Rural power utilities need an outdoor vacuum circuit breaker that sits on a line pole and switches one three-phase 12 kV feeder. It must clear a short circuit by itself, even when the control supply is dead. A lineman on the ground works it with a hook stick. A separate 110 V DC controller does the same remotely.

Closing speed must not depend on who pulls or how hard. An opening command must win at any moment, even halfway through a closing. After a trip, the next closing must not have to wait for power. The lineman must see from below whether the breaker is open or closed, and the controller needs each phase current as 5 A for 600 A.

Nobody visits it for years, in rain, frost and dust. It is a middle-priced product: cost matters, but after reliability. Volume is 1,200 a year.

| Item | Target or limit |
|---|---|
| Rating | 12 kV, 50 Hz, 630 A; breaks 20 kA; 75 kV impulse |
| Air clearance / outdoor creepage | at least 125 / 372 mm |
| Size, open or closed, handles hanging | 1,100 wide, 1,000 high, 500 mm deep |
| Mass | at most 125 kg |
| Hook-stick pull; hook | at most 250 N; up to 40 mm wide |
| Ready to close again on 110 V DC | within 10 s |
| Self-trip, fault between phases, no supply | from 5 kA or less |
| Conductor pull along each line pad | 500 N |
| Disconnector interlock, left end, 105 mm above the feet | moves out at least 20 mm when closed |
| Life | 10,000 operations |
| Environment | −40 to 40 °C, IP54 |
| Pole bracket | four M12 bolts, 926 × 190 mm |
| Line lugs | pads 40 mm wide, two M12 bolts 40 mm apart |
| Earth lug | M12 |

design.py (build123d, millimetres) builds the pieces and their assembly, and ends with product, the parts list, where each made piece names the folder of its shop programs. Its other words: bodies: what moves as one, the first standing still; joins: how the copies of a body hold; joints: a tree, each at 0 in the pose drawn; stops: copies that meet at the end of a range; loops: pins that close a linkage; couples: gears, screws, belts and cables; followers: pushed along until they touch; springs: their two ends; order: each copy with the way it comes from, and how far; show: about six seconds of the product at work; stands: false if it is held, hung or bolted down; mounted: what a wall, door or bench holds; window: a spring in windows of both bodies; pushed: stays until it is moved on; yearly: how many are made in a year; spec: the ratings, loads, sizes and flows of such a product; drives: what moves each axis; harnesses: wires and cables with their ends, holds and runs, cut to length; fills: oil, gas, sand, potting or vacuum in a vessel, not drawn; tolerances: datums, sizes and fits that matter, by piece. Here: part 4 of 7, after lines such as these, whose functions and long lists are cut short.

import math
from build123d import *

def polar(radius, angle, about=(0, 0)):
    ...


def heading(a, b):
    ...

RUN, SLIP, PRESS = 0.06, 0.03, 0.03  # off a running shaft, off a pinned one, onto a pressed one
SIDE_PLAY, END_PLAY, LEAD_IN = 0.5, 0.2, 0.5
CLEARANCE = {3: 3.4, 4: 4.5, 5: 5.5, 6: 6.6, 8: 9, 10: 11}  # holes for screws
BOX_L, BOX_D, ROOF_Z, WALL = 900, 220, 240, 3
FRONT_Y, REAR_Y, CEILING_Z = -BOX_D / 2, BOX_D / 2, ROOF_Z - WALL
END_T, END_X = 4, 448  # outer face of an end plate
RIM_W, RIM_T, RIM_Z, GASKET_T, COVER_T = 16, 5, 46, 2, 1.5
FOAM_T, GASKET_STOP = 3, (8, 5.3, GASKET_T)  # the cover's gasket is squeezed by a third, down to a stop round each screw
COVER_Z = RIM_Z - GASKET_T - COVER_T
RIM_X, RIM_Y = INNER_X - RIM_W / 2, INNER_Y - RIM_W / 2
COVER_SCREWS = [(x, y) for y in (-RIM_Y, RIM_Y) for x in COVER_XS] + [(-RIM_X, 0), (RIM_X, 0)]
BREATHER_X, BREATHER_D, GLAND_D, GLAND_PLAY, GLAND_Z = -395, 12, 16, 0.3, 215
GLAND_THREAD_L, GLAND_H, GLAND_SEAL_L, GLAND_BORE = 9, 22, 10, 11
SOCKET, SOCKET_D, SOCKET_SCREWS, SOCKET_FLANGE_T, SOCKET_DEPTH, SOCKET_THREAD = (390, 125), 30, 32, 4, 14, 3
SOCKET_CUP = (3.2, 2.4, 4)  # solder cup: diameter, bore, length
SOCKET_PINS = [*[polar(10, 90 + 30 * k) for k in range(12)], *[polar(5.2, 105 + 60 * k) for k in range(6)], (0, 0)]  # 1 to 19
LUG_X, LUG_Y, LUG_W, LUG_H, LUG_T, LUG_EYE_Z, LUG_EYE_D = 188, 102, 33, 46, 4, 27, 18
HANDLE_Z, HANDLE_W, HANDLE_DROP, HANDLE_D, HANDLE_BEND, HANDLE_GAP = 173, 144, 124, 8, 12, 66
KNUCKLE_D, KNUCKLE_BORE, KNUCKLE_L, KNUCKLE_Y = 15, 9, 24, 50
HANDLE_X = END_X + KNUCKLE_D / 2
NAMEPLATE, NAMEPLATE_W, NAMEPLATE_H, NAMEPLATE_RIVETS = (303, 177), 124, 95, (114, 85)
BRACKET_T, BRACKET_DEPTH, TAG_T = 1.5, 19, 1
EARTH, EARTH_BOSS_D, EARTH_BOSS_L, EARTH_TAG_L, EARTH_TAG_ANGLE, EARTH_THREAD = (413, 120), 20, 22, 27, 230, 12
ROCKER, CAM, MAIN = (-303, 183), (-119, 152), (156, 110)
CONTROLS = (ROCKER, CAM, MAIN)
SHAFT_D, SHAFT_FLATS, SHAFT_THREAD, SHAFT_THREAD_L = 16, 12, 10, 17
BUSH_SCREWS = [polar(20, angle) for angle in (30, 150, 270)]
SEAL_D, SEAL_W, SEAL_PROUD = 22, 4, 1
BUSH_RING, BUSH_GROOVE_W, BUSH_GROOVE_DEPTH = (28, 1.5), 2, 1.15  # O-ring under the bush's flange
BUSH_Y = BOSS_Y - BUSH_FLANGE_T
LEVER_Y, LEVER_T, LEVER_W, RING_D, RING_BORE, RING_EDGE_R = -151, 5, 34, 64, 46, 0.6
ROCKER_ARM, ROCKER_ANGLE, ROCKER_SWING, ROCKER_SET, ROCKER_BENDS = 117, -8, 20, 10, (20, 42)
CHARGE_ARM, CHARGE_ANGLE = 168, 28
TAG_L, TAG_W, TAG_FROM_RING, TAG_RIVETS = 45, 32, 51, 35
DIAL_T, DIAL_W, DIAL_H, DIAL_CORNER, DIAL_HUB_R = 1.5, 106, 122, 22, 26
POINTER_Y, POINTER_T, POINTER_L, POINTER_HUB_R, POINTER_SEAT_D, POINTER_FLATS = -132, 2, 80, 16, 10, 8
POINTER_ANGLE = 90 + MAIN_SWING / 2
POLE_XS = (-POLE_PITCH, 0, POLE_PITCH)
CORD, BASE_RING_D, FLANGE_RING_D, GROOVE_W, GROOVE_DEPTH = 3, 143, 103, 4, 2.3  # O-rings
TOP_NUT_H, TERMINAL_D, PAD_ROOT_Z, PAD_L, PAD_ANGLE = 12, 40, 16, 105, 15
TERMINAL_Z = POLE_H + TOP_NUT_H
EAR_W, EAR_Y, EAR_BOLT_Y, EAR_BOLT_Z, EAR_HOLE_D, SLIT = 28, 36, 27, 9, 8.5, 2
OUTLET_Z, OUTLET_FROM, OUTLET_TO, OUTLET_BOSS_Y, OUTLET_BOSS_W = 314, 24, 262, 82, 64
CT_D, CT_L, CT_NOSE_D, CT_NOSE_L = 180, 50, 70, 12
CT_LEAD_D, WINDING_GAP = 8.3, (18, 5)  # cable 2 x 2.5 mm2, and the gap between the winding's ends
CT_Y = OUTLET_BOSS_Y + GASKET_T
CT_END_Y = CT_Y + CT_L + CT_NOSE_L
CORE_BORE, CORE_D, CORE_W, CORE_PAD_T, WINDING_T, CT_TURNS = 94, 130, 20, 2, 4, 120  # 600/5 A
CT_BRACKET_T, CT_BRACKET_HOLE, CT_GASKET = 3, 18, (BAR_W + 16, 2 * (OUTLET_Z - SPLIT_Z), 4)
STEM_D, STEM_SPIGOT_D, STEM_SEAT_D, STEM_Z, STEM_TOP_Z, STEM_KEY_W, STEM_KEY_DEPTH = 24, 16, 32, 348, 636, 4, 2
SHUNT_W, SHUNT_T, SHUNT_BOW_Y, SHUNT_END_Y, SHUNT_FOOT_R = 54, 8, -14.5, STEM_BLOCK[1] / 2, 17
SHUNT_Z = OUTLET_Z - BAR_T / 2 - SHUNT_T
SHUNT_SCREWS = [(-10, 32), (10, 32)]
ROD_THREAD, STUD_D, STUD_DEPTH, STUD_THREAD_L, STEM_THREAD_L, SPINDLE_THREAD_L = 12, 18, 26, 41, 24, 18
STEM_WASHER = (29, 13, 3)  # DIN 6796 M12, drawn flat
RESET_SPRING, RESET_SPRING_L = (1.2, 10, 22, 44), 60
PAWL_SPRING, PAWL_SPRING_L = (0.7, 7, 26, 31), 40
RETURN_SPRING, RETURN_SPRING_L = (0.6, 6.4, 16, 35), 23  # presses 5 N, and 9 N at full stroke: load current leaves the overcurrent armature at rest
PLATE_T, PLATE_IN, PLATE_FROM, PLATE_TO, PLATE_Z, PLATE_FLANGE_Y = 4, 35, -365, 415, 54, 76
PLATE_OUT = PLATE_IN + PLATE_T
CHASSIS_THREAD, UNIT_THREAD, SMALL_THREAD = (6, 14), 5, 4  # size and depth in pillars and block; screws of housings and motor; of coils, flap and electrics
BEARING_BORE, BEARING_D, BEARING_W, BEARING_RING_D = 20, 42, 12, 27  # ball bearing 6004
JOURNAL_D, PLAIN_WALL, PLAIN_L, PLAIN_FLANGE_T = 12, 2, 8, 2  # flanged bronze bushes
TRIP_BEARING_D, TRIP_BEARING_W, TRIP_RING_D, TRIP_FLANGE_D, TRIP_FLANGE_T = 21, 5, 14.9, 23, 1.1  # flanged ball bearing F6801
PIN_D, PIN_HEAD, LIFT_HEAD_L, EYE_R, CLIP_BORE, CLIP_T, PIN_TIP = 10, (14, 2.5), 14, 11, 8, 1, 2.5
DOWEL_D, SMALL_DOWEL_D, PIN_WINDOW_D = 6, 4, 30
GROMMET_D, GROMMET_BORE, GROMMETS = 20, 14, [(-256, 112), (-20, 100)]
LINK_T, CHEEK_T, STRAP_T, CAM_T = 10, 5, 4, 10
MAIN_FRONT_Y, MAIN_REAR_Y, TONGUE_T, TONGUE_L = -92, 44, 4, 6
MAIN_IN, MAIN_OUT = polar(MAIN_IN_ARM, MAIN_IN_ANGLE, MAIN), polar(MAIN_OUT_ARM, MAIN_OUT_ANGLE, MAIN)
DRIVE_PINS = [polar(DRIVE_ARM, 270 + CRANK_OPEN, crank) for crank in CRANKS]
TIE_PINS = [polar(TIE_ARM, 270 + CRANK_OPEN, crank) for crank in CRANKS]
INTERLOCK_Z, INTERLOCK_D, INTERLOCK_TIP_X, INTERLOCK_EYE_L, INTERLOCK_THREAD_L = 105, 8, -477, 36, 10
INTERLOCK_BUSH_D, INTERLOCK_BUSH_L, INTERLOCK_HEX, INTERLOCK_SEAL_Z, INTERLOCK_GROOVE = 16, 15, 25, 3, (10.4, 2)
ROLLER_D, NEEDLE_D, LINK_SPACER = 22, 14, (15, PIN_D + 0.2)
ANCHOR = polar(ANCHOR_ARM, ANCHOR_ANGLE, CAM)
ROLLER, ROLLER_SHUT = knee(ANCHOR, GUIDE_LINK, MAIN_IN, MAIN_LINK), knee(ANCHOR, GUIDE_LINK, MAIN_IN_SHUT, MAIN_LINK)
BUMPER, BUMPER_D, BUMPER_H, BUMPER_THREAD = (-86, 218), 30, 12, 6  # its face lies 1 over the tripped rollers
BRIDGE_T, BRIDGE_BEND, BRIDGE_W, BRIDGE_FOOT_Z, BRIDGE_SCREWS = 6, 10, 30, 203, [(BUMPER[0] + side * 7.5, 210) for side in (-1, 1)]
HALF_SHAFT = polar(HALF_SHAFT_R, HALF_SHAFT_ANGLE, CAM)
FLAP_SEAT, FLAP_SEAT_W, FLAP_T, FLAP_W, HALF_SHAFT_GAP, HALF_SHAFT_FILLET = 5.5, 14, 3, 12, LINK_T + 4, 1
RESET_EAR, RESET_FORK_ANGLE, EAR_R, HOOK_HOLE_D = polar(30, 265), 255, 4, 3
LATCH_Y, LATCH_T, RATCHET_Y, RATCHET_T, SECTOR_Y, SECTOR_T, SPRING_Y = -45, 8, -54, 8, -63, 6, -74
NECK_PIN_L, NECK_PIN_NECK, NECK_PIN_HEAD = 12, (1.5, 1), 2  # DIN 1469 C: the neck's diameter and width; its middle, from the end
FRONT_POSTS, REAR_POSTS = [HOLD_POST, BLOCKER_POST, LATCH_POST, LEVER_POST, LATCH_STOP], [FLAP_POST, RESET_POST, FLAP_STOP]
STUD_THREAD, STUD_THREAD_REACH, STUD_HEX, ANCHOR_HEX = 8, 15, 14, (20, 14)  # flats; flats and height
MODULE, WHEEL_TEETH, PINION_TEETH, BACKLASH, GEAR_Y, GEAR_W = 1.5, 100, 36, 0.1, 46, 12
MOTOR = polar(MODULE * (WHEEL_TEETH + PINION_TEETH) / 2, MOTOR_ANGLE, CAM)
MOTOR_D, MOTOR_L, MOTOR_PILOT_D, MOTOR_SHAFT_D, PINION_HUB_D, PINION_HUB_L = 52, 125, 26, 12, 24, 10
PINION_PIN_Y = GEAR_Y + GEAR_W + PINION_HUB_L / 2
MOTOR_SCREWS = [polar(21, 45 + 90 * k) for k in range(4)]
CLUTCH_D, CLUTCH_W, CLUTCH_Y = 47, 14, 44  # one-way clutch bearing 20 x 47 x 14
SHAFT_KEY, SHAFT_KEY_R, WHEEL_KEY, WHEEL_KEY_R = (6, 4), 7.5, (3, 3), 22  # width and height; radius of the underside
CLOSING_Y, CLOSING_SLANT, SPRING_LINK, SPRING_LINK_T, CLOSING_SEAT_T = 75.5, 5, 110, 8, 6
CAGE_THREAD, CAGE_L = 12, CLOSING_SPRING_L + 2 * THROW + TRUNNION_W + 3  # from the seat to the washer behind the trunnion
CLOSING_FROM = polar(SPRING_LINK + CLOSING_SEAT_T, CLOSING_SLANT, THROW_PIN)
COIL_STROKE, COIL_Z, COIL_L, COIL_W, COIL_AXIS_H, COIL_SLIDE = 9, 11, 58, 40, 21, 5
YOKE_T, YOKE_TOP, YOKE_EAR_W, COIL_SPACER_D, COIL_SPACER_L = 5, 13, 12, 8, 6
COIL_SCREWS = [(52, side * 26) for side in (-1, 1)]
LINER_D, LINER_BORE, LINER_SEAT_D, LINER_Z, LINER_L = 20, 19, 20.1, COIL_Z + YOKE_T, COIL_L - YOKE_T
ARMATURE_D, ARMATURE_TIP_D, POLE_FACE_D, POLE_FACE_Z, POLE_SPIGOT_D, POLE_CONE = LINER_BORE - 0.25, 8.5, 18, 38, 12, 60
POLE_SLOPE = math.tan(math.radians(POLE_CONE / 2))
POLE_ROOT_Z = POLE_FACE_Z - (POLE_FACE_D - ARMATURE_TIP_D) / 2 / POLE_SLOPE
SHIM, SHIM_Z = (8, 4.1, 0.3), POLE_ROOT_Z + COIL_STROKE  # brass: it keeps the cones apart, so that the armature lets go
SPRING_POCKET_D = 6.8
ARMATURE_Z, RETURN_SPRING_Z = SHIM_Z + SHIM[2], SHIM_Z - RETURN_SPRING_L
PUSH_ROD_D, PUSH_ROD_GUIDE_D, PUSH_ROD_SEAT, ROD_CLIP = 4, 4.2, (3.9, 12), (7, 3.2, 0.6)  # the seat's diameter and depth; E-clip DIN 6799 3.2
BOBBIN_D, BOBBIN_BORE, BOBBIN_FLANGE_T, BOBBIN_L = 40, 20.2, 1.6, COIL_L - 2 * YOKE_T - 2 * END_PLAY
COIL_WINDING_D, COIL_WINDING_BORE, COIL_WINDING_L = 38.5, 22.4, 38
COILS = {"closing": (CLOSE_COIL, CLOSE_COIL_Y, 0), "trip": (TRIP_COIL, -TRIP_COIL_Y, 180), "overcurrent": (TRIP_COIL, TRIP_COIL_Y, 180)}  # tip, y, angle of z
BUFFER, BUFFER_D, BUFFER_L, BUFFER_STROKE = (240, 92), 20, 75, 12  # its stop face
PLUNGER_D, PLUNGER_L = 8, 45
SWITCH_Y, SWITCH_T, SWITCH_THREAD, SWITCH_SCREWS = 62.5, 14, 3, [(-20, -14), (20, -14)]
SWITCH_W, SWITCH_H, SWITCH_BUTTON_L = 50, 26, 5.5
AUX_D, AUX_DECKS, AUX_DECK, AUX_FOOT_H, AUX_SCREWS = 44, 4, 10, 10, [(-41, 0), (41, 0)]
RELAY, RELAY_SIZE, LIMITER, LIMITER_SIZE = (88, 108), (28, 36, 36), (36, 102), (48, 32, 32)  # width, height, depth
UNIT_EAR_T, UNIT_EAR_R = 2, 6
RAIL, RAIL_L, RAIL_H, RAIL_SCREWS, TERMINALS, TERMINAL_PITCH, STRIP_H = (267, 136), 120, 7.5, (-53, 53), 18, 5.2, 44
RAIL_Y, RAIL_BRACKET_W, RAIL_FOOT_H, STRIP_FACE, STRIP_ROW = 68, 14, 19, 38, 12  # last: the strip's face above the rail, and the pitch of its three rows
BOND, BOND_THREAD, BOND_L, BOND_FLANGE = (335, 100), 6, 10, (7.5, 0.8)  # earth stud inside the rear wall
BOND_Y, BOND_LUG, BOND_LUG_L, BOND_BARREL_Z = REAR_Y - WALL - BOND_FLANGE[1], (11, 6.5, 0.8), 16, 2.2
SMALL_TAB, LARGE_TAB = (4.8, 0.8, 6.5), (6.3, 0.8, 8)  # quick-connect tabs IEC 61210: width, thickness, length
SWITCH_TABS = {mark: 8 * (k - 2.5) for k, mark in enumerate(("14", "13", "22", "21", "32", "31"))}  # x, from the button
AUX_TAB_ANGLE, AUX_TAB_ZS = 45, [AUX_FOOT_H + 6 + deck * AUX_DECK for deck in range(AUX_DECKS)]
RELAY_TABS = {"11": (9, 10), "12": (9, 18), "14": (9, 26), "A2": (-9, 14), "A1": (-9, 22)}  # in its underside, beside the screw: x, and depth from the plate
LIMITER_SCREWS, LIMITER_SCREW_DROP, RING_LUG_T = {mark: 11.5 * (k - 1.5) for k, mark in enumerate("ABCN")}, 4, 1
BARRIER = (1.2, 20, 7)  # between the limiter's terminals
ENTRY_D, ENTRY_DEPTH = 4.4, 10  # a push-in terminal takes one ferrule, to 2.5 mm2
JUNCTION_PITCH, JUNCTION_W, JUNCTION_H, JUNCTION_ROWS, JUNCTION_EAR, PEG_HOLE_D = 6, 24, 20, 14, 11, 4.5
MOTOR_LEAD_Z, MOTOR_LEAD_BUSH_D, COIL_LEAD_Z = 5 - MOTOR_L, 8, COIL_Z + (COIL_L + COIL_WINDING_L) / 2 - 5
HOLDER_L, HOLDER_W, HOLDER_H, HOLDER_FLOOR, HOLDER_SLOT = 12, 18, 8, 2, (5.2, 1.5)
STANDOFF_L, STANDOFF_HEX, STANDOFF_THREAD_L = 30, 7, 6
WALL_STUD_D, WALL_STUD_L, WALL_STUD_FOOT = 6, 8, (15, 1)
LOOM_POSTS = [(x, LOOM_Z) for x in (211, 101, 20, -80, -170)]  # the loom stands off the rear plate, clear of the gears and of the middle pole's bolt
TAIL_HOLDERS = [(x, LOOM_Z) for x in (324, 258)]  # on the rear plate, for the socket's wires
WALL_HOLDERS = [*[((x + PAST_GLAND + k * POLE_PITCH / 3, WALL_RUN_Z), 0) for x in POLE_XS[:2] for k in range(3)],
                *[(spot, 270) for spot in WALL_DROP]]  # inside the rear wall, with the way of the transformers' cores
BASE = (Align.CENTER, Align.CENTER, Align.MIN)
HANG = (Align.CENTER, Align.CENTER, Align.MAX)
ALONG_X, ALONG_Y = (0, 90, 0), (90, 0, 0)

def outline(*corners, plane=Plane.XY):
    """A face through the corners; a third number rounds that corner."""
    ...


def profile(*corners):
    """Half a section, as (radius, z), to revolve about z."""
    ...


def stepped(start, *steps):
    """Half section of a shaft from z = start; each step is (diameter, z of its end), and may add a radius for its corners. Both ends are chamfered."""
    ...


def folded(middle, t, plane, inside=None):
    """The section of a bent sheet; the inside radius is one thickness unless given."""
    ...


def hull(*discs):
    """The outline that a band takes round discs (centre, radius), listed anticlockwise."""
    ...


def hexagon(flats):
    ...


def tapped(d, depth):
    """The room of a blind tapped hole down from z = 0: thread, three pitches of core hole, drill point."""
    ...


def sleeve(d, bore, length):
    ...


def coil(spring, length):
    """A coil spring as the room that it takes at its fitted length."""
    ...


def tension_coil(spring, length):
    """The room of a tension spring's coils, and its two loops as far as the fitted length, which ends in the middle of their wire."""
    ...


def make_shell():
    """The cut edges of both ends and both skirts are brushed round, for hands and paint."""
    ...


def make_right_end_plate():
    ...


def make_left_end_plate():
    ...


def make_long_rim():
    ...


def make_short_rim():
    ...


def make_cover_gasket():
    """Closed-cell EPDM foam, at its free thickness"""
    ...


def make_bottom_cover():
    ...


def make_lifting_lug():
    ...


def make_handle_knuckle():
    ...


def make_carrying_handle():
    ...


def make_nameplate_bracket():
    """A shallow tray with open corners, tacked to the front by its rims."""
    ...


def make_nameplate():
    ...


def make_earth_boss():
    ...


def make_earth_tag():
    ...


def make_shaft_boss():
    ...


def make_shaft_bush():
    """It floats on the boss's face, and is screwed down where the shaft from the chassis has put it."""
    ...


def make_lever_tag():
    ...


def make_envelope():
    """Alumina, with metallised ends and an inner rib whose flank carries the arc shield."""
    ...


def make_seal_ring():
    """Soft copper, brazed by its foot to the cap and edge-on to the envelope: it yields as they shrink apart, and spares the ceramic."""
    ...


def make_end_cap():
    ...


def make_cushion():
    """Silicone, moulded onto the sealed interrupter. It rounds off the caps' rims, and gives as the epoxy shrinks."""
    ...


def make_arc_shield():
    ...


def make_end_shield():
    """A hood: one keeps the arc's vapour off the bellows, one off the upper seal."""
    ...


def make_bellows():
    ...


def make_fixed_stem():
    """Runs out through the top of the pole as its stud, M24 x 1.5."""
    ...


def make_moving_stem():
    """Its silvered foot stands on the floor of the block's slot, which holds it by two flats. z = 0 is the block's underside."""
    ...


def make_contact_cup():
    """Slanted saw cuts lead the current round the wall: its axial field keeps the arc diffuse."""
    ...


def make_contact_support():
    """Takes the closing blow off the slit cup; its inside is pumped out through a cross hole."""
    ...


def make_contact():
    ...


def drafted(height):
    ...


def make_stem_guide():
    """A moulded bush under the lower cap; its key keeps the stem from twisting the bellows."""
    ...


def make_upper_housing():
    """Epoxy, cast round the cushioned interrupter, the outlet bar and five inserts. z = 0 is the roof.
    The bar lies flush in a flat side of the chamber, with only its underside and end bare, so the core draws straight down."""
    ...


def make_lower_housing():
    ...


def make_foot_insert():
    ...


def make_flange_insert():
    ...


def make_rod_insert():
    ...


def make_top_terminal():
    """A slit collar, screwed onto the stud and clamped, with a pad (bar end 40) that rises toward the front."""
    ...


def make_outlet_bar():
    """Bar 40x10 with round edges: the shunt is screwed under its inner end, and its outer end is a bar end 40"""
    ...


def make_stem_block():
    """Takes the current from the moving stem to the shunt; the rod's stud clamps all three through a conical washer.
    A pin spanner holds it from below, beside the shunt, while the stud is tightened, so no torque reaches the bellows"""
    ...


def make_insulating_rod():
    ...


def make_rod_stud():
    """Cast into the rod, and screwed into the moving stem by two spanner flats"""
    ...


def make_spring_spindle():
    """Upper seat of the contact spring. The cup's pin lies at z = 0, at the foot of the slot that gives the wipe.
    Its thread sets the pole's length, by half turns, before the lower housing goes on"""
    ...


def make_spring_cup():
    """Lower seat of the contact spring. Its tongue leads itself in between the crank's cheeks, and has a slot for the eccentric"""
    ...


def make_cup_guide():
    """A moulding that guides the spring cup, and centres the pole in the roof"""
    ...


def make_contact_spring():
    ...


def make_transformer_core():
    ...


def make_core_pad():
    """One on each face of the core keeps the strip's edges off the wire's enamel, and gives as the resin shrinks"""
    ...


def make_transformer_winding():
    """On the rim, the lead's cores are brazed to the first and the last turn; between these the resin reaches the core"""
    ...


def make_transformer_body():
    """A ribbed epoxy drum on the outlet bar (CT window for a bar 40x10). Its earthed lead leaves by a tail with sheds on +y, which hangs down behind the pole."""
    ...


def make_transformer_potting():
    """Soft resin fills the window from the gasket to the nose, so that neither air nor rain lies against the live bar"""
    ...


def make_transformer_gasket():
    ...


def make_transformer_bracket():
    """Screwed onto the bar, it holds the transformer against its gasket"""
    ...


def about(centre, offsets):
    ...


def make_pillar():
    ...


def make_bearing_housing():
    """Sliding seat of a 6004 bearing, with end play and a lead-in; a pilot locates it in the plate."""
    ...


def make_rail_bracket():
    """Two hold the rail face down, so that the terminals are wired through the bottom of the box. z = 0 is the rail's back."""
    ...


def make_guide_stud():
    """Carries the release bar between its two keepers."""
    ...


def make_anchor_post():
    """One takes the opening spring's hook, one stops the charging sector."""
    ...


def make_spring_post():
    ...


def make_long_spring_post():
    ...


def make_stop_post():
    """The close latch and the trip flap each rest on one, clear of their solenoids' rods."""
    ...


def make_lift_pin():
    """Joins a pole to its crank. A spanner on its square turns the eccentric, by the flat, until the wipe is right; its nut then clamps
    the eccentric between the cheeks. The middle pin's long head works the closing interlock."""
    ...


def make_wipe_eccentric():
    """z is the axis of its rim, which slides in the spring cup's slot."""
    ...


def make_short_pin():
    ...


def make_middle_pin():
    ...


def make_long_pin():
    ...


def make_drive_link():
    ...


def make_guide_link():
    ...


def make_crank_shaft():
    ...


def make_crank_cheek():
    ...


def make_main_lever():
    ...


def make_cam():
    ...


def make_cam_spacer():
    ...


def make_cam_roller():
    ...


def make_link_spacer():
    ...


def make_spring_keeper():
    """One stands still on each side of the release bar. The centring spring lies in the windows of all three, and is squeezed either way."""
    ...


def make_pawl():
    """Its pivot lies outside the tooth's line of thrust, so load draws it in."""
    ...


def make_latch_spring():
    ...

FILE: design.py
def make_reset_spring():
    return tension_coil(RESET_SPRING, RESET_SPRING_L)


def make_pawl_spring():
    return tension_coil(PAWL_SPRING, PAWL_SPRING_L)


# ---------------------------------------------------------------- solenoids
def make_coil_yoke():
    """Leads the flux from the armature's tail round to the pole piece; its ears stand on spacers on the far face of the chassis plate."""
    back_y, legs = COIL_AXIS_H + YOKE_T / 2, (COIL_Z + YOKE_T / 2, COIL_Z + COIL_L - YOKE_T / 2)
    ears = [(x, z) for z, x in COIL_SCREWS]
    with BuildPart() as yoke:
        extrude(folded([(-YOKE_TOP, legs[0]), (back_y, legs[0]), (back_y, legs[1]), (-YOKE_TOP, legs[1])], YOKE_T, Plane.YZ), COIL_W / 2, both=True)
        fillet(yoke.edges().filter_by(Axis.Z).group_by(Axis.Y)[0], YOKE_TOP)
        with BuildSketch(Plane.XZ.offset(-COIL_AXIS_H)):
            SlotArc(Edge.make_line(*ears), YOKE_EAR_W)
            with Locations(*ears):
                Circle(CLEARANCE[SMALL_THREAD] / 2, mode=Mode.SUBTRACT)
        extrude(amount=-YOKE_T)
        with Locations((0, 0, COIL_Z + COIL_L)):
            CounterBoreHole(POLE_SPIGOT_D / 2, LINER_SEAT_D / 2, COIL_L / 2)
    return yoke.part


def make_pole_piece():
    """Pressed into the yoke up to its shoulder. It guides the push rod, houses the return spring, and ends the armature's stroke."""
    with BuildPart() as pole:
        revolve(stepped(COIL_Z, (POLE_SPIGOT_D + PRESS, LINER_Z), (ARMATURE_D, LINER_Z + 1)), Axis.Z)
        with Locations((0, 0, POLE_FACE_Z)):
            Cylinder(ARMATURE_D / 2, POLE_FACE_Z - LINER_Z, align=HANG)
            Cone(ARMATURE_TIP_D / 2, POLE_FACE_D / 2, POLE_FACE_Z - POLE_ROOT_Z, align=HANG, mode=Mode.SUBTRACT)
            CounterBoreHole(PUSH_ROD_GUIDE_D / 2, SPRING_POCKET_D / 2, POLE_FACE_Z - RETURN_SPRING_Z)
    return pole.part


def make_armature():
    r, tip_r, tail = ARMATURE_D / 2, ARMATURE_TIP_D / 2, COIL_Z + COIL_L + COIL_STROKE
    seat_r, floor = PUSH_ROD_SEAT[0] / 2, ARMATURE_Z + PUSH_ROD_SEAT[1]
    with BuildPart() as armature:
        revolve(profile((seat_r, ARMATURE_Z), (tip_r, ARMATURE_Z), (r, ARMATURE_Z + (r - tip_r) / POLE_SLOPE), (r, tail - LEAD_IN),
                        (r - LEAD_IN, tail), (0, tail), (0, floor + 0.36 * seat_r), (seat_r, floor)), Axis.Z)
    return armature.part


def make_push_rod():
    """Not magnetic; knurled where it is pressed into the armature. Its clip is the stop at rest."""
    _, groove_d, clip_t = ROD_CLIP
    with BuildPart() as rod:
        revolve(stepped(0, (PUSH_ROD_D, COIL_Z - clip_t), (groove_d, COIL_Z + 0.1), (PUSH_ROD_D, ARMATURE_Z + PUSH_ROD_SEAT[1])), Axis.Z)
    return rod.part


def make_coil_liner():
    """The armature slides in this brass tube, which also holds the bobbin in the yoke."""
    return sleeve(LINER_D, LINER_BORE, LINER_L)


def make_coil_spacer():
    return sleeve(COIL_SPACER_D, CLEARANCE[SMALL_THREAD], COIL_SPACER_L)


def winding_room(d):
    """Half the section between the bobbin's flanges, out to d; z = 0 is the middle."""
    barrel, half = COIL_WINDING_BORE / 2, COIL_WINDING_L / 2
    flare = 2 * drafted(d / 2 - barrel)
    return [(d / 2, -half - flare), (barrel, -half, 0.5), (barrel, half, 0.5), (d / 2, half + flare)]


def make_bobbin():
    """Its collars keep the flanges clear of the yoke's bends."""
    cheek, end, collar = COIL_WINDING_L / 2 + BOBBIN_FLANGE_T, BOBBIN_L / 2, COIL_WINDING_BORE / 2 + 0.5
    half = [(BOBBIN_D / 2, cheek - 0.2), (collar, cheek, 0.5), (collar, end), (BOBBIN_BORE / 2 + drafted(end) / 2, end)]
    with BuildPart() as bobbin:
        revolve(profile((BOBBIN_BORE / 2, 0), *[(r, -z, *rest) for r, z, *rest in half[::-1]], *winding_room(BOBBIN_D), *half), Axis.Z)
    return bobbin.part


def coil_winding():
    """Two flexible leads are soldered to the wire's ends, and bound in under the outer tape next to the rear flange."""
    with BuildPart() as winding:
        revolve(profile(*winding_room(COIL_WINDING_D)), Axis.Z)
    return winding.part


def make_release_winding():
    return coil_winding()


def make_overcurrent_winding():
    return coil_winding()


def make_return_spring():
    return coil(RETURN_SPRING, RETURN_SPRING_L)


# ---------------------------------------------------------------- bought parts
CAP_HEADS = {4: (7, 3), 5: (8.5, 4), 6: (10, 5), 8: (13, 6), 10: (16, 8)}  # ISO 4762: head, key
PAN_HEADS = {3: (5.6, 2.4), 4: (8, 3.1), 5: (9.5, 3.7), 6: (12, 4.6)}  # ISO 7045: head, height
HEX_HEADS = {8: (13, 5.3), 12: (18, 7.5)}  # ISO 4017: flats, height
NUTS = {6: (10, 5.2), 8: (13, 6.8), 10: (16, 8.4), 12: (18, 6), 24: (36, TOP_NUT_H)}  # ISO 4032; from M12, ISO 4035
WASHERS = {4: (12, 4.3, 1.6), 5: (15, 5.3, 1.2), 8: (16, 8.4, 1.6), 10: (20, 10.5, 2), 12: (24, 13, 2.5)}  # ISO 7089; M4, DIN 7349; M5, ISO 7093
SEALING_WASHERS = {3: (7.5, 3.6, 1), 5: (10, 5.7, 1), 16: (24, 16.7, 1.5)}  # bonded: a steel ring with a rubber lip inside
CONICAL_WASHER = (18, 8.4, 2)  # DIN 6796 M8, drawn flat
LOCK_WASHERS = {3: (6.2, 3.1, 0.8), 6: (11.8, 6.1, 1.6), 8: (14.8, 8.1, 2), 10: (18.1, 10.2, 2.2), 12: (21.1, 12.2, 2.5)}  # DIN 127


def cap_screw(d, length):
    head, key = CAP_HEADS[d]
    with BuildPart() as screw:
        revolve(stepped(-length, (d, 0), (head, d)), Axis.Z)
        extrude(Pos(0, 0, d / 2) * hexagon(key), d, mode=Mode.SUBTRACT)
    return screw.part


def pan_screw(d, length):
    head, height = PAN_HEADS[d]
    with BuildPart() as screw:
        revolve(profile((0, -length), (d / 2, -length), (d / 2, 0), (head / 2, 0), (head / 2, height, 0.6 * height), (0, height)), Axis.Z)
        with Locations(Pos(0, 0, height), Pos(0, 0, height) * Rot(0, 0, 90)):
            Box(d, d / 5, height / 2, align=HANG, mode=Mode.SUBTRACT)
    return screw.part


def hex_head(flats, height):
    r = flats / 2
    with BuildPart() as head:
        extrude(hexagon(flats), height)
        revolve(profile((0, 0), (0.98 * r, 0), (1.2 * r, 0.15 * r), (1.2 * r, height - 0.15 * r), (0.98 * r, height), (0, height)), Axis.Z, mode=Mode.INTERSECT)
    return head.part


def hex_bolt(d, length):
    with BuildPart() as bolt:
        add(hex_head(*HEX_HEADS[d]))
        revolve(stepped(-length, (d, 1)), Axis.Z)
    return bolt.part


def nut(d, size=None):
    with BuildPart() as part:
        add(hex_head(*(size or NUTS[d])))
        Hole(d / 2)
    return part.part


def make_post_nut():
    """With a nylon insert."""
    with BuildPart() as locking:
        add(nut(STUD_THREAD))
        with Locations((0, 0, NUTS[STUD_THREAD][1])):
            Cone(6.1, 5.2, 2.4, align=BASE)
        Hole(STUD_THREAD / 2)
    return locking.part


def rivet(grip):
    with BuildPart() as part:
        revolve(profile((0, -grip - 1.8), (2.6, -grip - 1.8, 1.7), (2.6, -grip), (1.5, -grip), (1.5, 0), (2.6, 0), (2.6, 1.8, 1.7), (0, 1.8)), Axis.Z)
    return part.part


def blind_rivet(grip):
    """ISO 15983, set; the mandrel has broken off inside."""
    with BuildPart() as part:
        revolve(profile((0, -grip - 3), (2.1, -grip - 3, 1.5), (2.1, -grip), (1.5, -grip), (1.5, 0), (3.15, 0), (3.15, 1, 0.9), (0.9, 1), (0.9, -1), (0, -1)), Axis.Z)
    return part.part


def dowel(d, length):
    with BuildPart() as pin:
        revolve(stepped(0, (d, length)), Axis.Z)
    return pin.part


def make_neck_pin():
    """Its neck is at z = 0, its head above."""
    d, width = NECK_PIN_NECK
    with BuildPart() as pin:
        revolve(stepped(NECK_PIN_HEAD - NECK_PIN_L, (HOOK_HOLE_D, -width / 2), (d, width / 2), (HOOK_HOLE_D, NECK_PIN_HEAD)), Axis.Z)
    return pin.part


def o_ring(bore, cord):
    with BuildPart() as ring:
        Torus((bore + cord) / 2, cord / 2)
    return ring.part


def plain_bush(bore):
    with BuildPart() as bush:
        revolve(stepped(-PLAIN_FLANGE_T, (bore + 10, 0), (bore + 2 * PLAIN_WALL, PLAIN_L - PLAIN_FLANGE_T)), Axis.Z)
        Hole(bore / 2)
    return bush.part


def make_trip_bearing_outer_ring():
    """With its flange, and the shields set back between the rings."""
    with BuildPart() as ring:
        Cylinder(TRIP_BEARING_D / 2, TRIP_BEARING_W, align=BASE)
        Cylinder(TRIP_FLANGE_D / 2, TRIP_FLANGE_T, align=BASE)
        with Locations(Pos(0, 0, TRIP_BEARING_W), Rot(180, 0, 0)):
            CounterBoreHole((TRIP_RING_D + 0.1) / 2, TRIP_BEARING_D / 2 - 1, 0.3)
    return ring.part


def e_clip(d, bore, t):
    with BuildPart() as clip:
        add(sleeve(d, bore, t))
        Box(d, 0.65 * bore, t, align=(Align.MIN, Align.CENTER, Align.MIN), mode=Mode.SUBTRACT)
    return clip.part


def make_shunt():
    """A loop of braid: the rod's stud runs free through its foot and clamps its upper end. z = 0 is the foot's underside."""
    height, foot_end, side = STEM_Z - SHUNT_Z, SHUNT_SCREWS[0][1] + 9, SHUNT_W / 2
    with BuildPart() as shunt:
        with BuildSketch(Plane.YZ):
            with Locations((SHUNT_BOW_Y + SHUNT_W, height / 2)):
                SlotCenterToCenter(2 * SHUNT_W, height)
                SlotCenterToCenter(2 * SHUNT_W, height - 2 * SHUNT_T, mode=Mode.SUBTRACT)
            with Locations((SHUNT_END_Y, height / 2)):
                Rectangle(3 * SHUNT_W, height, align=Align.MIN, mode=Mode.SUBTRACT)
        extrude(amount=side, both=True)
        extrude(outline((-side, -height), (side, -height), (side, foot_end, SHUNT_FOOT_R), (-side, foot_end, SHUNT_FOOT_R)), height, mode=Mode.INTERSECT)
        Hole((ROD_THREAD + 1) / 2)
        Cylinder(STUD_D / 2 + 2, SHUNT_T, align=BASE, mode=Mode.SUBTRACT)
        with Locations(*SHUNT_SCREWS):
            Hole(CLEARANCE[8] / 2)
    return shunt.part


def make_clutch():
    with BuildPart() as clutch:
        add(sleeve(CLUTCH_D, BEARING_BORE, CLUTCH_W))
        for (width, height), radius in ((SHAFT_KEY, SHAFT_KEY_R), (WHEEL_KEY, WHEEL_KEY_R)):
            with Locations((radius + height / 2, 0)):
                Box(height, width, CLUTCH_W, align=BASE, mode=Mode.SUBTRACT)
    return clutch.part


def key(size, length):
    with BuildPart() as part:
        with BuildSketch(Plane.YZ):
            SlotOverall(length, size[0], rotation=90)
        extrude(amount=size[1])
    return part.part


def make_motor_case():
    with BuildPart() as case:
        revolve(stepped(-MOTOR_L, (MOTOR_D - 6, 10 - MOTOR_L), (MOTOR_D - 2, -55), (MOTOR_D, 0), (MOTOR_PILOT_D - 0.1, 3)), Axis.Z)
        with Locations(Pos(0, 0, MOTOR_LEAD_Z) * Rot(0, -90, 0)):  # the leads leave the end cap by a bush
            Cylinder(MOTOR_LEAD_BUSH_D / 2, MOTOR_D / 2, align=BASE)
        Cylinder(MOTOR_SHAFT_D / 2 + 0.03, 40, mode=Mode.SUBTRACT)
        with Locations(*MOTOR_SCREWS):
            Hole(5 / 2, 10)
    return case.part


def make_motor_shaft():
    with BuildPart() as shaft:
        revolve(stepped(-20, (MOTOR_SHAFT_D - 0.02, GEAR_Y + GEAR_W + PINION_HUB_L - PLATE_IN + 1)), Axis.Z)
        with Locations(Pos(0, 0, PINION_PIN_Y - PLATE_IN) * Rot(*ALONG_Y)):
            Hole(SMALL_DOWEL_D / 2)
    return shaft.part


def make_buffer_body():
    with BuildPart() as body:
        revolve(stepped(0, (BUFFER_D, BUFFER_L)), Axis.Z)
        Cylinder(PLUNGER_D / 2 + 0.05, PLUNGER_L, align=BASE, mode=Mode.SUBTRACT)
    return body.part


def make_trip_bumper():
    """z = 0 is its face; its stud stands on its back."""
    with BuildPart() as bumper:
        revolve(stepped(0, (BUMPER_D, BUMPER_H), (BUMPER_THREAD, BUMPER_H + BRIDGE_T)), Axis.Z)
    return bumper.part


def flanged_unit(size):
    """The case of a relay or limiter, with an ear above and below."""
    width, height, depth = size
    with BuildPart() as case:
        with BuildSketch():
            RectangleRounded(width, height, 2)
        extrude(amount=depth)
        with BuildSketch():
            SlotCenterToCenter(height + 2 * UNIT_EAR_R, 2 * UNIT_EAR_R, rotation=90)
        extrude(amount=UNIT_EAR_T)
        with GridLocations(0, height + 2 * UNIT_EAR_R, 1, 2):
            Hole(CLEARANCE[SMALL_THREAD] / 2)
    return case.part


def tab(size):
    """A quick-connect tab, up from its root at z = 0."""
    width, t, length = size
    with BuildPart() as blade:
        with Locations((0, 0, length)):
            Box(width, t, length + t, align=HANG)
        chamfer(blade.edges().filter_by(Axis.Y).group_by(Axis.Z)[-1], t)
    return blade.part


def make_relay():
    with BuildPart() as relay:
        add(flanged_unit(RELAY_SIZE))
        with Locations(*[Pos(x, RELAY_SIZE[1] / 2, depth) * Rot(-90, 0, 0) for x, depth in RELAY_TABS.values()]):
            add(tab(SMALL_TAB))
    return relay.part


def make_limiter():
    """Its terminals are screws between barriers, for ring lugs, which can't slip off."""
    xs = list(LIMITER_SCREWS.values())
    with BuildPart() as limiter:
        add(flanged_unit(LIMITER_SIZE))
        with Locations((0, LIMITER_SCREW_DROP, LIMITER_SIZE[2])):
            with Locations(*[(x, 0, RING_LUG_T) for x in xs]):
                add(pan_screw(SMALL_THREAD, 6))
            with Locations(*[((left + right) / 2, 0) for left, right in zip(xs, xs[1:])]):
                Box(*BARRIER, align=BASE)
    return limiter.part


def junction_block(ways):
    """Two-wire push-in terminals between fixing flanges, on two pegs; the wires go into its face."""
    screws = ways * JUNCTION_PITCH + 2 * JUNCTION_EAR
    with BuildPart() as block:
        Box(ways * JUNCTION_PITCH, JUNCTION_W, JUNCTION_H, align=BASE)
        chamfer(block.edges().filter_by(Axis.X).group_by(Axis.Z)[-1], 1.5)
        with BuildSketch():
            SlotCenterToCenter(screws, 2 * UNIT_EAR_R)
        extrude(amount=UNIT_EAR_T)
        with Locations((0, 0, -3)), GridLocations(0, JUNCTION_ROWS, 1, 2):
            add(dowel(PEG_HOLE_D - 0.3, 4))
        with GridLocations(screws, 0, 2, 1):
            Hole(CLEARANCE[SMALL_THREAD] / 2)
        with Locations((0, 0, JUNCTION_H)), GridLocations(JUNCTION_PITCH, JUNCTION_ROWS, ways, 2):
            Hole(ENTRY_D / 2, ENTRY_DEPTH)
    return block.part


def make_limit_switch_case():
    """The origin is its button's tip."""
    with BuildPart() as case:
        with BuildSketch():
            with Locations((0, -SWITCH_BUTTON_L - SWITCH_H / 2)):
                RectangleRounded(SWITCH_W, SWITCH_H, 2)
            with Locations(*SWITCH_SCREWS):
                Circle(3.2 / 2, mode=Mode.SUBTRACT)
        extrude(amount=SWITCH_T / 2, both=True)
        with Locations(Rot(*ALONG_Y)):
            Cylinder(2.55, 14, align=BASE, mode=Mode.SUBTRACT)
        with Locations(*[Pos(x, -SWITCH_BUTTON_L - SWITCH_H) * Rot(*ALONG_Y) for x in SWITCH_TABS.values()]):
            add(tab(SMALL_TAB))
    return case.part


def make_limit_switch_button():
    with BuildPart() as button:
        revolve(profile((0, -12), (2.5, -12), (2.5, 0, 2.4), (0, 0)), Axis.Z)
    return button.part


def make_auxiliary_switch_case():
    """Each deck has one contact between its lower tabs, and a spare one of the other kind between its upper tabs."""
    with BuildPart() as case:
        with Locations(*AUX_SCREWS):
            Cylinder(5, AUX_FOOT_H, align=BASE)
        with BuildSketch(Plane.XY.offset(AUX_FOOT_H)):
            for foot in AUX_SCREWS:
                add(hull(((0, 0), AUX_D / 2), (foot, 7)))
        extrude(amount=-3)
        with Locations(*[(0, 0, AUX_FOOT_H + deck * AUX_DECK) for deck in range(AUX_DECKS)]):
            Cylinder(AUX_D / 2 - 2, 1.5, align=BASE)
            with Locations((0, 0, 1.5)):
                Cylinder(AUX_D / 2, AUX_DECK - 1.5, align=BASE)
        with Locations(*[(0, 0, z) for z in AUX_TAB_ZS]), PolarLocations(AUX_D / 2, 4, AUX_TAB_ANGLE), Locations(Rot(*ALONG_X)):
            add(tab(LARGE_TAB))
        Cylinder(PIN_D / 2 + 0.05, 30, align=BASE, mode=Mode.SUBTRACT)
        with Locations(*AUX_SCREWS):
            Hole(CLEARANCE[SMALL_THREAD] / 2)
    return case.part


def make_auxiliary_switch_rotor():
    with BuildPart() as rotor:
        Cylinder(PIN_D / 2, 30 + PLATE_OUT - MAIN_REAR_Y, align=BASE)
        Box(PIN_D - 1, TONGUE_T - 0.1, TONGUE_L - 1, align=HANG)
    return rotor.part


def make_rail():
    """DIN rail 35 x 7.5."""
    half = [(13, 0.5), (13, RAIL_H - 0.5), (17.5, RAIL_H - 0.5)]
    with BuildPart() as rail:
        extrude(folded([(-y, z) for y, z in half[::-1]] + half, 1, Plane.YZ, 0.3), RAIL_L / 2, both=True)
        with Locations(*[(x, 0) for x in RAIL_SCREWS]):
            Hole(5.3 / 2)
    return rail.part


def make_terminal_strip():
    """A row of three-wire push-in terminals with a DIN foot; wires and tool both go into its face. z = 0 is the front of the rail's lips."""
    edge = STRIP_H / 2
    half = [(17.6, 0), (17.6, -1.1), (16, -1.1), (17.6, -4), (edge, -4), (edge, 24), (STRIP_ROW + 5, 28), (STRIP_ROW + 5, STRIP_FACE)]
    with BuildPart() as strip:
        extrude(outline(*half, *[(-y, z) for y, z in half[::-1]], plane=Plane.YZ), TERMINALS * TERMINAL_PITCH / 2, both=True)
        with Locations((0, 0, STRIP_FACE)), GridLocations(TERMINAL_PITCH, STRIP_ROW, TERMINALS, 3):
            Hole(ENTRY_D / 2, ENTRY_DEPTH)
    return strip.part


def make_socket():
    with BuildPart() as socket:
        with BuildSketch():
            RectangleRounded(SOCKET_SCREWS + 10, SOCKET_SCREWS + 10, 5)
        extrude(amount=SOCKET_FLANGE_T)
        revolve(stepped(-SOCKET_DEPTH, (SOCKET_D - 0.4, 10), (SOCKET_D + 4, 26)), Axis.Z)
        with GridLocations(SOCKET_SCREWS, SOCKET_SCREWS, 2, 2):
            Hole(CLEARANCE[SOCKET_THREAD] / 2)
        with Locations(Pos(0, 0, -SOCKET_DEPTH) * Rot(180, 0, 0)), Locations(*SOCKET_PINS):
            add(sleeve(*SOCKET_CUP))
    return socket.part


def make_bonding_stud():
    with BuildPart() as bolt:
        revolve(stepped(0, (BOND_THREAD, BOND_L)), Axis.Z)
        Cylinder(BOND_FLANGE[0] / 2, BOND_FLANGE[1], align=BASE)
    return bolt.part


def make_bonding_lug():
    """Its barrel lies on +x."""
    d, bore, t = BOND_LUG
    with BuildPart() as lug:
        extrude(hull(((0, 0), d / 2), ((BOND_LUG_L - 4, 0), 2)), t)
        with Locations(Pos(BOND_LUG_L, 0, BOND_BARREL_Z) * Rot(*ALONG_X)):
            Cylinder(2, 5, align=HANG)
        Hole(bore / 2)
    return lug.part

def make_gland():
    """Drawn tight: the seal under its cap grips the cable's jacket."""
    with BuildPart() as gland:
        revolve(profile((0, -GLAND_THREAD_L), (GLAND_D / 2, -GLAND_THREAD_L), (GLAND_D / 2, 8), (9.5, 8), (9.5, GLAND_H, 4), (0, GLAND_H)), Axis.Z)
        add(hex_head(20, 5))
        with Locations(Pos(0, 0, -GLAND_THREAD_L) * Rot(180, 0, 0)):
            CounterBoreHole(CT_LEAD_D / 2, GLAND_BORE / 2, GLAND_THREAD_L + GLAND_H - GLAND_SEAL_L)
    return gland.part


def make_breather():
    with BuildPart() as plug:
        revolve(stepped(-10, (BREATHER_D, 1), (16, 7)), Axis.Z)
        add(hex_head(17, 4))
    return plug.part


def make_grommet():
    with BuildPart() as grommet:
        revolve(stepped(-2, (GROMMET_D + 2.4, 0), (GROMMET_D, PLATE_T), (GROMMET_D + 6, PLATE_T + 2)), Axis.Z)
        Hole(GROMMET_BORE / 2)
    return grommet.part


def make_cable_holder():
    """The wires lie on it along x; their tie runs through the slot, over the sunk head of the screw."""
    head_d, head_h = PAN_HEADS[SMALL_THREAD]
    with BuildPart() as holder:
        with BuildSketch():
            RectangleRounded(HOLDER_L, HOLDER_W, 2)
        extrude(amount=HOLDER_H)
        fillet(holder.edges().group_by(Axis.Z)[-1], 0.8)
        with Locations((0, 0, HOLDER_H)):
            CounterBoreHole(CLEARANCE[SMALL_THREAD] / 2, (head_d + 0.6) / 2, HOLDER_H - HOLDER_FLOOR)
        with Locations((0, 0, HOLDER_FLOOR + head_h)):
            Box(HOLDER_SLOT[0], HOLDER_W, HOLDER_SLOT[1], align=BASE, mode=Mode.SUBTRACT)
    return holder.part


def make_standoff():
    with BuildPart() as standoff:
        extrude(hexagon(STANDOFF_HEX), STANDOFF_L)
        revolve(stepped(-STANDOFF_THREAD_L, (SMALL_THREAD, 1)), Axis.Z)
        with Locations((0, 0, STANDOFF_L)):
            add(tapped(SMALL_THREAD, STANDOFF_THREAD_L), mode=Mode.SUBTRACT)
    return standoff.part


def make_wall_stud():
    """Welded on from inside, so that the wall stays unpierced."""
    with BuildPart() as boss:
        Cylinder(WALL_STUD_D / 2, WALL_STUD_L, align=BASE)
        Cylinder(WALL_STUD_FOOT[0] / 2, WALL_STUD_FOOT[1], align=BASE)
        with Locations((0, 0, WALL_STUD_L)):
            Hole(SMALL_THREAD / 2, STANDOFF_THREAD_L)
    return boss.part


# ---------------------------------------------------------------- places
def front(point, y, angle=0):
    """A piece's z toward the viewer, its x at angle."""
    return Pos(point[0], y, point[1]) * Rot(90, 0, 0) * Rot(0, 0, angle)


def back(point, y, angle=0):
    """A piece's z away from the viewer, its x at angle."""
    return Pos(point[0], y, point[1]) * Rot(-90, 0, 0) * Rot(0, 0, -angle)


def outward(point, y, angle=0):
    """A pair about the middle plane, the front one first, each with its z outward."""
    return [front(point, -y, angle), back(point, y, angle)]


def inward(point, y):
    return [back(point, -y), front(point, y)]


def twins(point, y, t, angle=0):
    """Two plates of thickness t, lying alike, y from the middle plane; the front one first."""
    return [front(point, -y, angle), front(point, y + t, angle)]


def along(point, y, angle, start=0):
    """A piece's z in the plane of the mechanism."""
    x, z = polar(start, angle, point)
    return Pos(x, y, z) * Rot(0, 90 - angle, 0)


def hooked(ends, y):
    return along(ends[0], y, heading(*ends))


def on_poles(z, spots=((0, 0),), turn=(0, 0, 0)):
    return [Pos(pole + x, y, ROOF_Z + z) * Rot(*turn) for pole in POLE_XS for x, y in spots]


def at(point, y=0):
    return [point[0], y, point[1]]


UPSIDE_DOWN, TO_LEFT, TO_REAR = (180, 0, 0), (0, -90, 0), (-90, 0, 0)
WASHER_T = {d: size[2] for d, size in WASHERS.items()}
SEALING_T = {d: size[2] for d, size in SEALING_WASHERS.items()}
LOCK_T = {d: size[2] for d, size in LOCK_WASHERS.items()}
SHORT_PINS = [*TIE_PINS, DRIVE_PINS[0], MAIN_IN]
MIDDLE_PINS, LONG_PINS = [DRIVE_PINS[1], MAIN_OUT], [ANCHOR, ROLLER]
INTERLOCK_EYE = (DRIVE_PINS[0][0], INTERLOCK_Z)

if __name__ == "__main__":
    rocker_place, lever_place = front(ROCKER, LEVER_Y, ROCKER_ANGLE), front(CAM, LEVER_Y, CHARGE_ANGLE)
    hubs = [rocker_place * Pos(0, 0, LEVER_T), lever_place * Pos(0, 0, LEVER_T)]
    tags = [*[hubs[0] * Pos(side * (ROCKER_ARM - TAG_FROM_RING), 0, ROCKER_SET) for side in (-1, 1)], hubs[1] * Pos(CHARGE_ARM - TAG_FROM_RING, 0)]
    earth_place, pointer_place = front(EARTH, FRONT_Y - EARTH_BOSS_L), front(MAIN, POINTER_Y, POINTER_ANGLE)
    interlock_place, motor_place = along((-END_X, INTERLOCK_Z), 0, 180, SEALING_T[INTERLOCK_BUSH_D]), back(MOTOR, PLATE_IN)
    ears = on_poles(TERMINAL_Z + EAR_BOLT_Z, [(-EAR_W / 2, EAR_BOLT_Y)], TO_LEFT)
    cores = on_poles(OUTLET_Z, [(0, CT_Y + (CT_L - CORE_W) / 2)], TO_REAR)
    coils = [along(*place) * Rot(0, 0, turn) for place, turn in zip(COILS.values(), (0, 180, 0))]
    bobbins = [place * Pos(0, 0, COIL_Z + COIL_L / 2) for place in coils]
    flap_place = along(HALF_SHAFT, 0, 180, FLAP_SEAT) * Rot(0, 0, -90)
    posts = {spot: front(spot, y) for spots, y in ((FRONT_POSTS, -PLATE_OUT), (REAR_POSTS, PLATE_IN)) for spot in spots}
    socket_holes = [back(SOCKET, REAR_Y + SOCKET_FLANGE_T) * spot for spot in GridLocations(SOCKET_SCREWS, SOCKET_SCREWS, 2, 2)]
    bond_place, rail_place = front(BOND, BOND_Y, 270), Pos(at(RAIL, RAIL_Y)) * Rot(*UPSIDE_DOWN)
    bush_screws = [front(spot, BUSH_Y - DIAL_T * (shaft == MAIN)) for shaft in CONTROLS for spot in about(shaft, BUSH_SCREWS)]
    cage_place = along(CLOSING_FROM, CLOSING_Y, CLOSING_SLANT, CAGE_L)
    bracket_screw = [(0, CT_END_Y + CT_BRACKET_HOLE)]
    holder_places = [*[back(spot, PLATE_OUT + STANDOFF_L) for spot in LOOM_POSTS], *[back(spot, PLATE_OUT) for spot in TAIL_HOLDERS],
                     *[front(spot, REAR_Y - WALL - WALL_STUD_L, angle) for spot, angle in WALL_HOLDERS]]

    long_rim, short_rim, lug, knuckle, handle = make_long_rim(), make_short_rim(), make_lifting_lug(), make_handle_knuckle(), make_carrying_handle()
    boss, shaft_bush, tag, seal = make_shaft_boss(), make_shaft_bush(), make_lever_tag(), sleeve(SEAL_D, SHAFT_D, SEAL_W)
    envelope, end_cap, arc_shield, end_shield, bellows = make_envelope(), make_end_cap(), make_arc_shield(), make_end_shield(), make_bellows()
    fixed_stem, moving_stem, contact_cup, contact = make_fixed_stem(), make_moving_stem(), make_contact_cup(), make_contact()
    support, getter, stem_guide, seal_ring, cushion = make_contact_support(), sleeve(44, 36, 1), make_stem_guide(), make_seal_ring(), make_cushion()
    upper_housing, lower_housing, foot_insert, flange_insert = make_upper_housing(), make_lower_housing(), make_foot_insert(), make_flange_insert()
    terminal, outlet_bar, stem_block, shunt = make_top_terminal(), make_outlet_bar(), make_stem_block(), make_shunt()
    rod, rod_stud, rod_insert, spindle = make_insulating_rod(), make_rod_stud(), make_rod_insert(), make_spring_spindle()
    spring_cup, cup_guide, contact_spring, eccentric = make_spring_cup(), make_cup_guide(), make_contact_spring(), make_wipe_eccentric()
    ct_core, core_pad, ct_winding, ct_body = make_transformer_core(), make_core_pad(), make_transformer_winding(), make_transformer_body()
    ct_gasket, ct_bracket, ct_potting = make_transformer_gasket(), make_transformer_bracket(), make_transformer_potting()
    pillar, bearing_housing, guide_stud, anchor_post = make_pillar(), make_bearing_housing(), make_guide_stud(), make_anchor_post()
    spring_post, long_spring_post, stop_post = make_spring_post(), make_long_spring_post(), make_stop_post()
    lift_pin, short_pin, middle_pin, long_pin = make_lift_pin(), make_short_pin(), make_middle_pin(), make_long_pin()
    crank_shaft, cheek, main_lever, drive_link, guide_link = make_crank_shaft(), make_crank_cheek(), make_main_lever(), make_drive_link(), make_guide_link()
    cam, cam_spacer, cam_roller, link_spacer = make_cam(), make_cam_spacer(), make_cam_roller(), make_link_spacer()
    pawl, pawl_spring, latch_spring, keeper, rail_bracket = make_pawl(), make_pawl_spring(), make_latch_spring(), make_spring_keeper(), make_rail_bracket()
    inner_ring, outer_ring = sleeve(BEARING_RING_D, BEARING_BORE, BEARING_W), sleeve(BEARING_D, BEARING_RING_D + 0.1, BEARING_W)
    trip_inner_ring, trip_outer_ring = sleeve(TRIP_RING_D, JOURNAL_D, TRIP_BEARING_W), make_trip_bearing_outer_ring()
    needles, bush, grommet, gland, holder = sleeve(NEEDLE_D, PIN_D, CAM_T), plain_bush(JOURNAL_D), make_grommet(), make_gland(), make_cable_holder()
    standoff, wall_stud = make_standoff(), make_wall_stud()
    yoke, pole_piece, liner, bobbin, release_winding = make_coil_yoke(), make_pole_piece(), make_coil_liner(), make_bobbin(), make_release_winding()
    armature, push_rod, return_spring, coil_spacer = make_armature(), make_push_rod(), make_return_spring(), make_coil_spacer()
    clip, rod_clip, shim = e_clip(2 * CLIP_BORE, CLIP_BORE, CLIP_T), e_clip(*ROD_CLIP), sleeve(*SHIM)
    base_ring, flange_ring, bush_ring = o_ring(BASE_RING_D, CORD), o_ring(FLANGE_RING_D, CORD), o_ring(*BUSH_RING)
    washer, lock_washer = {d: sleeve(*size) for d, size in WASHERS.items()}, {d: sleeve(*size) for d, size in LOCK_WASHERS.items()}
    sealing_washer, gasket_stop, post_nut = {d: sleeve(*size) for d, size in SEALING_WASHERS.items()}, sleeve(*GASKET_STOP), make_post_nut()
    nuts, gland_nut, conical_washer, stem_washer = {d: nut(d) for d in NUTS}, nut(GLAND_D, (19, 4)), sleeve(*CONICAL_WASHER), sleeve(*STEM_WASHER)
    m4x10, m4x16, m5x10, m6x16 = cap_screw(4, 10), cap_screw(4, 16), cap_screw(5, 10), cap_screw(6, 16)
    m8x16, m8x20, m10x25, flange_bolt = cap_screw(8, 16), cap_screw(8, 20), cap_screw(10, 25), hex_bolt(8, 40)
    socket_screw, rail_screw, foot_screw = pan_screw(3, 8), pan_screw(4, 6), pan_screw(4, 8)
    pan_m3, pan_m4, pan_m5, pan_m6, ear_bolt = pan_screw(3, 18), pan_screw(4, 14), pan_screw(5, 12), pan_screw(6, 10), hex_bolt(8, 45)
    tag_rivet, plate_rivet = rivet(LEVER_T + TAG_T), blind_rivet(BRACKET_T + TAG_T)
    pin_6x28, pin_4x24, fork_pin, neck_pin = dowel(DOWEL_D, 28), dowel(SMALL_DOWEL_D, 24), dowel(HOOK_HOLE_D, LATCH_T), make_neck_pin()

    assembly = Compound(children=[
        Location() * make_shell(),  # Shell-1
        Pos(-END_X, 0) * Rot(0, 0, 180) * make_left_end_plate(),  # Left end plate-1
        Pos(END_X, 0) * make_right_end_plate(),  # Right end plate-1
        *[Pos(0, side * RIM_Y, RIM_Z) * long_rim for side in (-1, 1)],  # Long rim
        *[Pos(side * RIM_X, 0, RIM_Z) * Rot(0, 0, 90) * short_rim for side in (-1, 1)],  # Short rim
        *[front((x, ROOF_Z), y + LUG_T / 2) * lug for y in (-LUG_Y, LUG_Y) for x in (-LUG_X, LUG_X)],  # Lifting lug
        *[place * knuckle for x in (-HANDLE_X, HANDLE_X) for place in outward((x, HANDLE_Z), KNUCKLE_Y - KNUCKLE_L / 2)],  # Handle knuckle
        *[Pos(x, 0, HANDLE_Z) * handle for x in (-HANDLE_X, HANDLE_X)],  # Carrying handle
        front(NAMEPLATE, FRONT_Y) * make_nameplate_bracket(),  # Nameplate bracket-1
        front(NAMEPLATE, FRONT_Y - BRACKET_DEPTH) * make_nameplate(),  # Nameplate-1
        *[front(NAMEPLATE, FRONT_Y - BRACKET_DEPTH - TAG_T) * spot * plate_rivet for spot in GridLocations(*NAMEPLATE_RIVETS, 2, 2)],  # Nameplate rivet
        front(EARTH, FRONT_Y) * make_earth_boss(),  # Earth boss-1
        earth_place * Rot(0, 0, EARTH_TAG_ANGLE) * make_earth_tag(),  # Earth tag-1
        earth_place * Pos(0, 0, TAG_T) * washer[12],  # Earth washer-1
        earth_place * Pos(0, 0, TAG_T + WASHER_T[12]) * lock_washer[12],  # Earth lock washer-1
        earth_place * Pos(0, 0, TAG_T + WASHER_T[12] + LOCK_T[12]) * Rot(0, 0, 15) * hex_bolt(12, 25),  # Earth bolt-1
        Pos(0, 0, RIM_Z - GASKET_T) * make_cover_gasket(),  # Cover gasket-1
        Pos(0, 0, COVER_Z) * make_bottom_cover(),  # Bottom cover-1
        *[Pos(x, y, RIM_Z - GASKET_T) * gasket_stop for x, y in COVER_SCREWS],  # Gasket stop
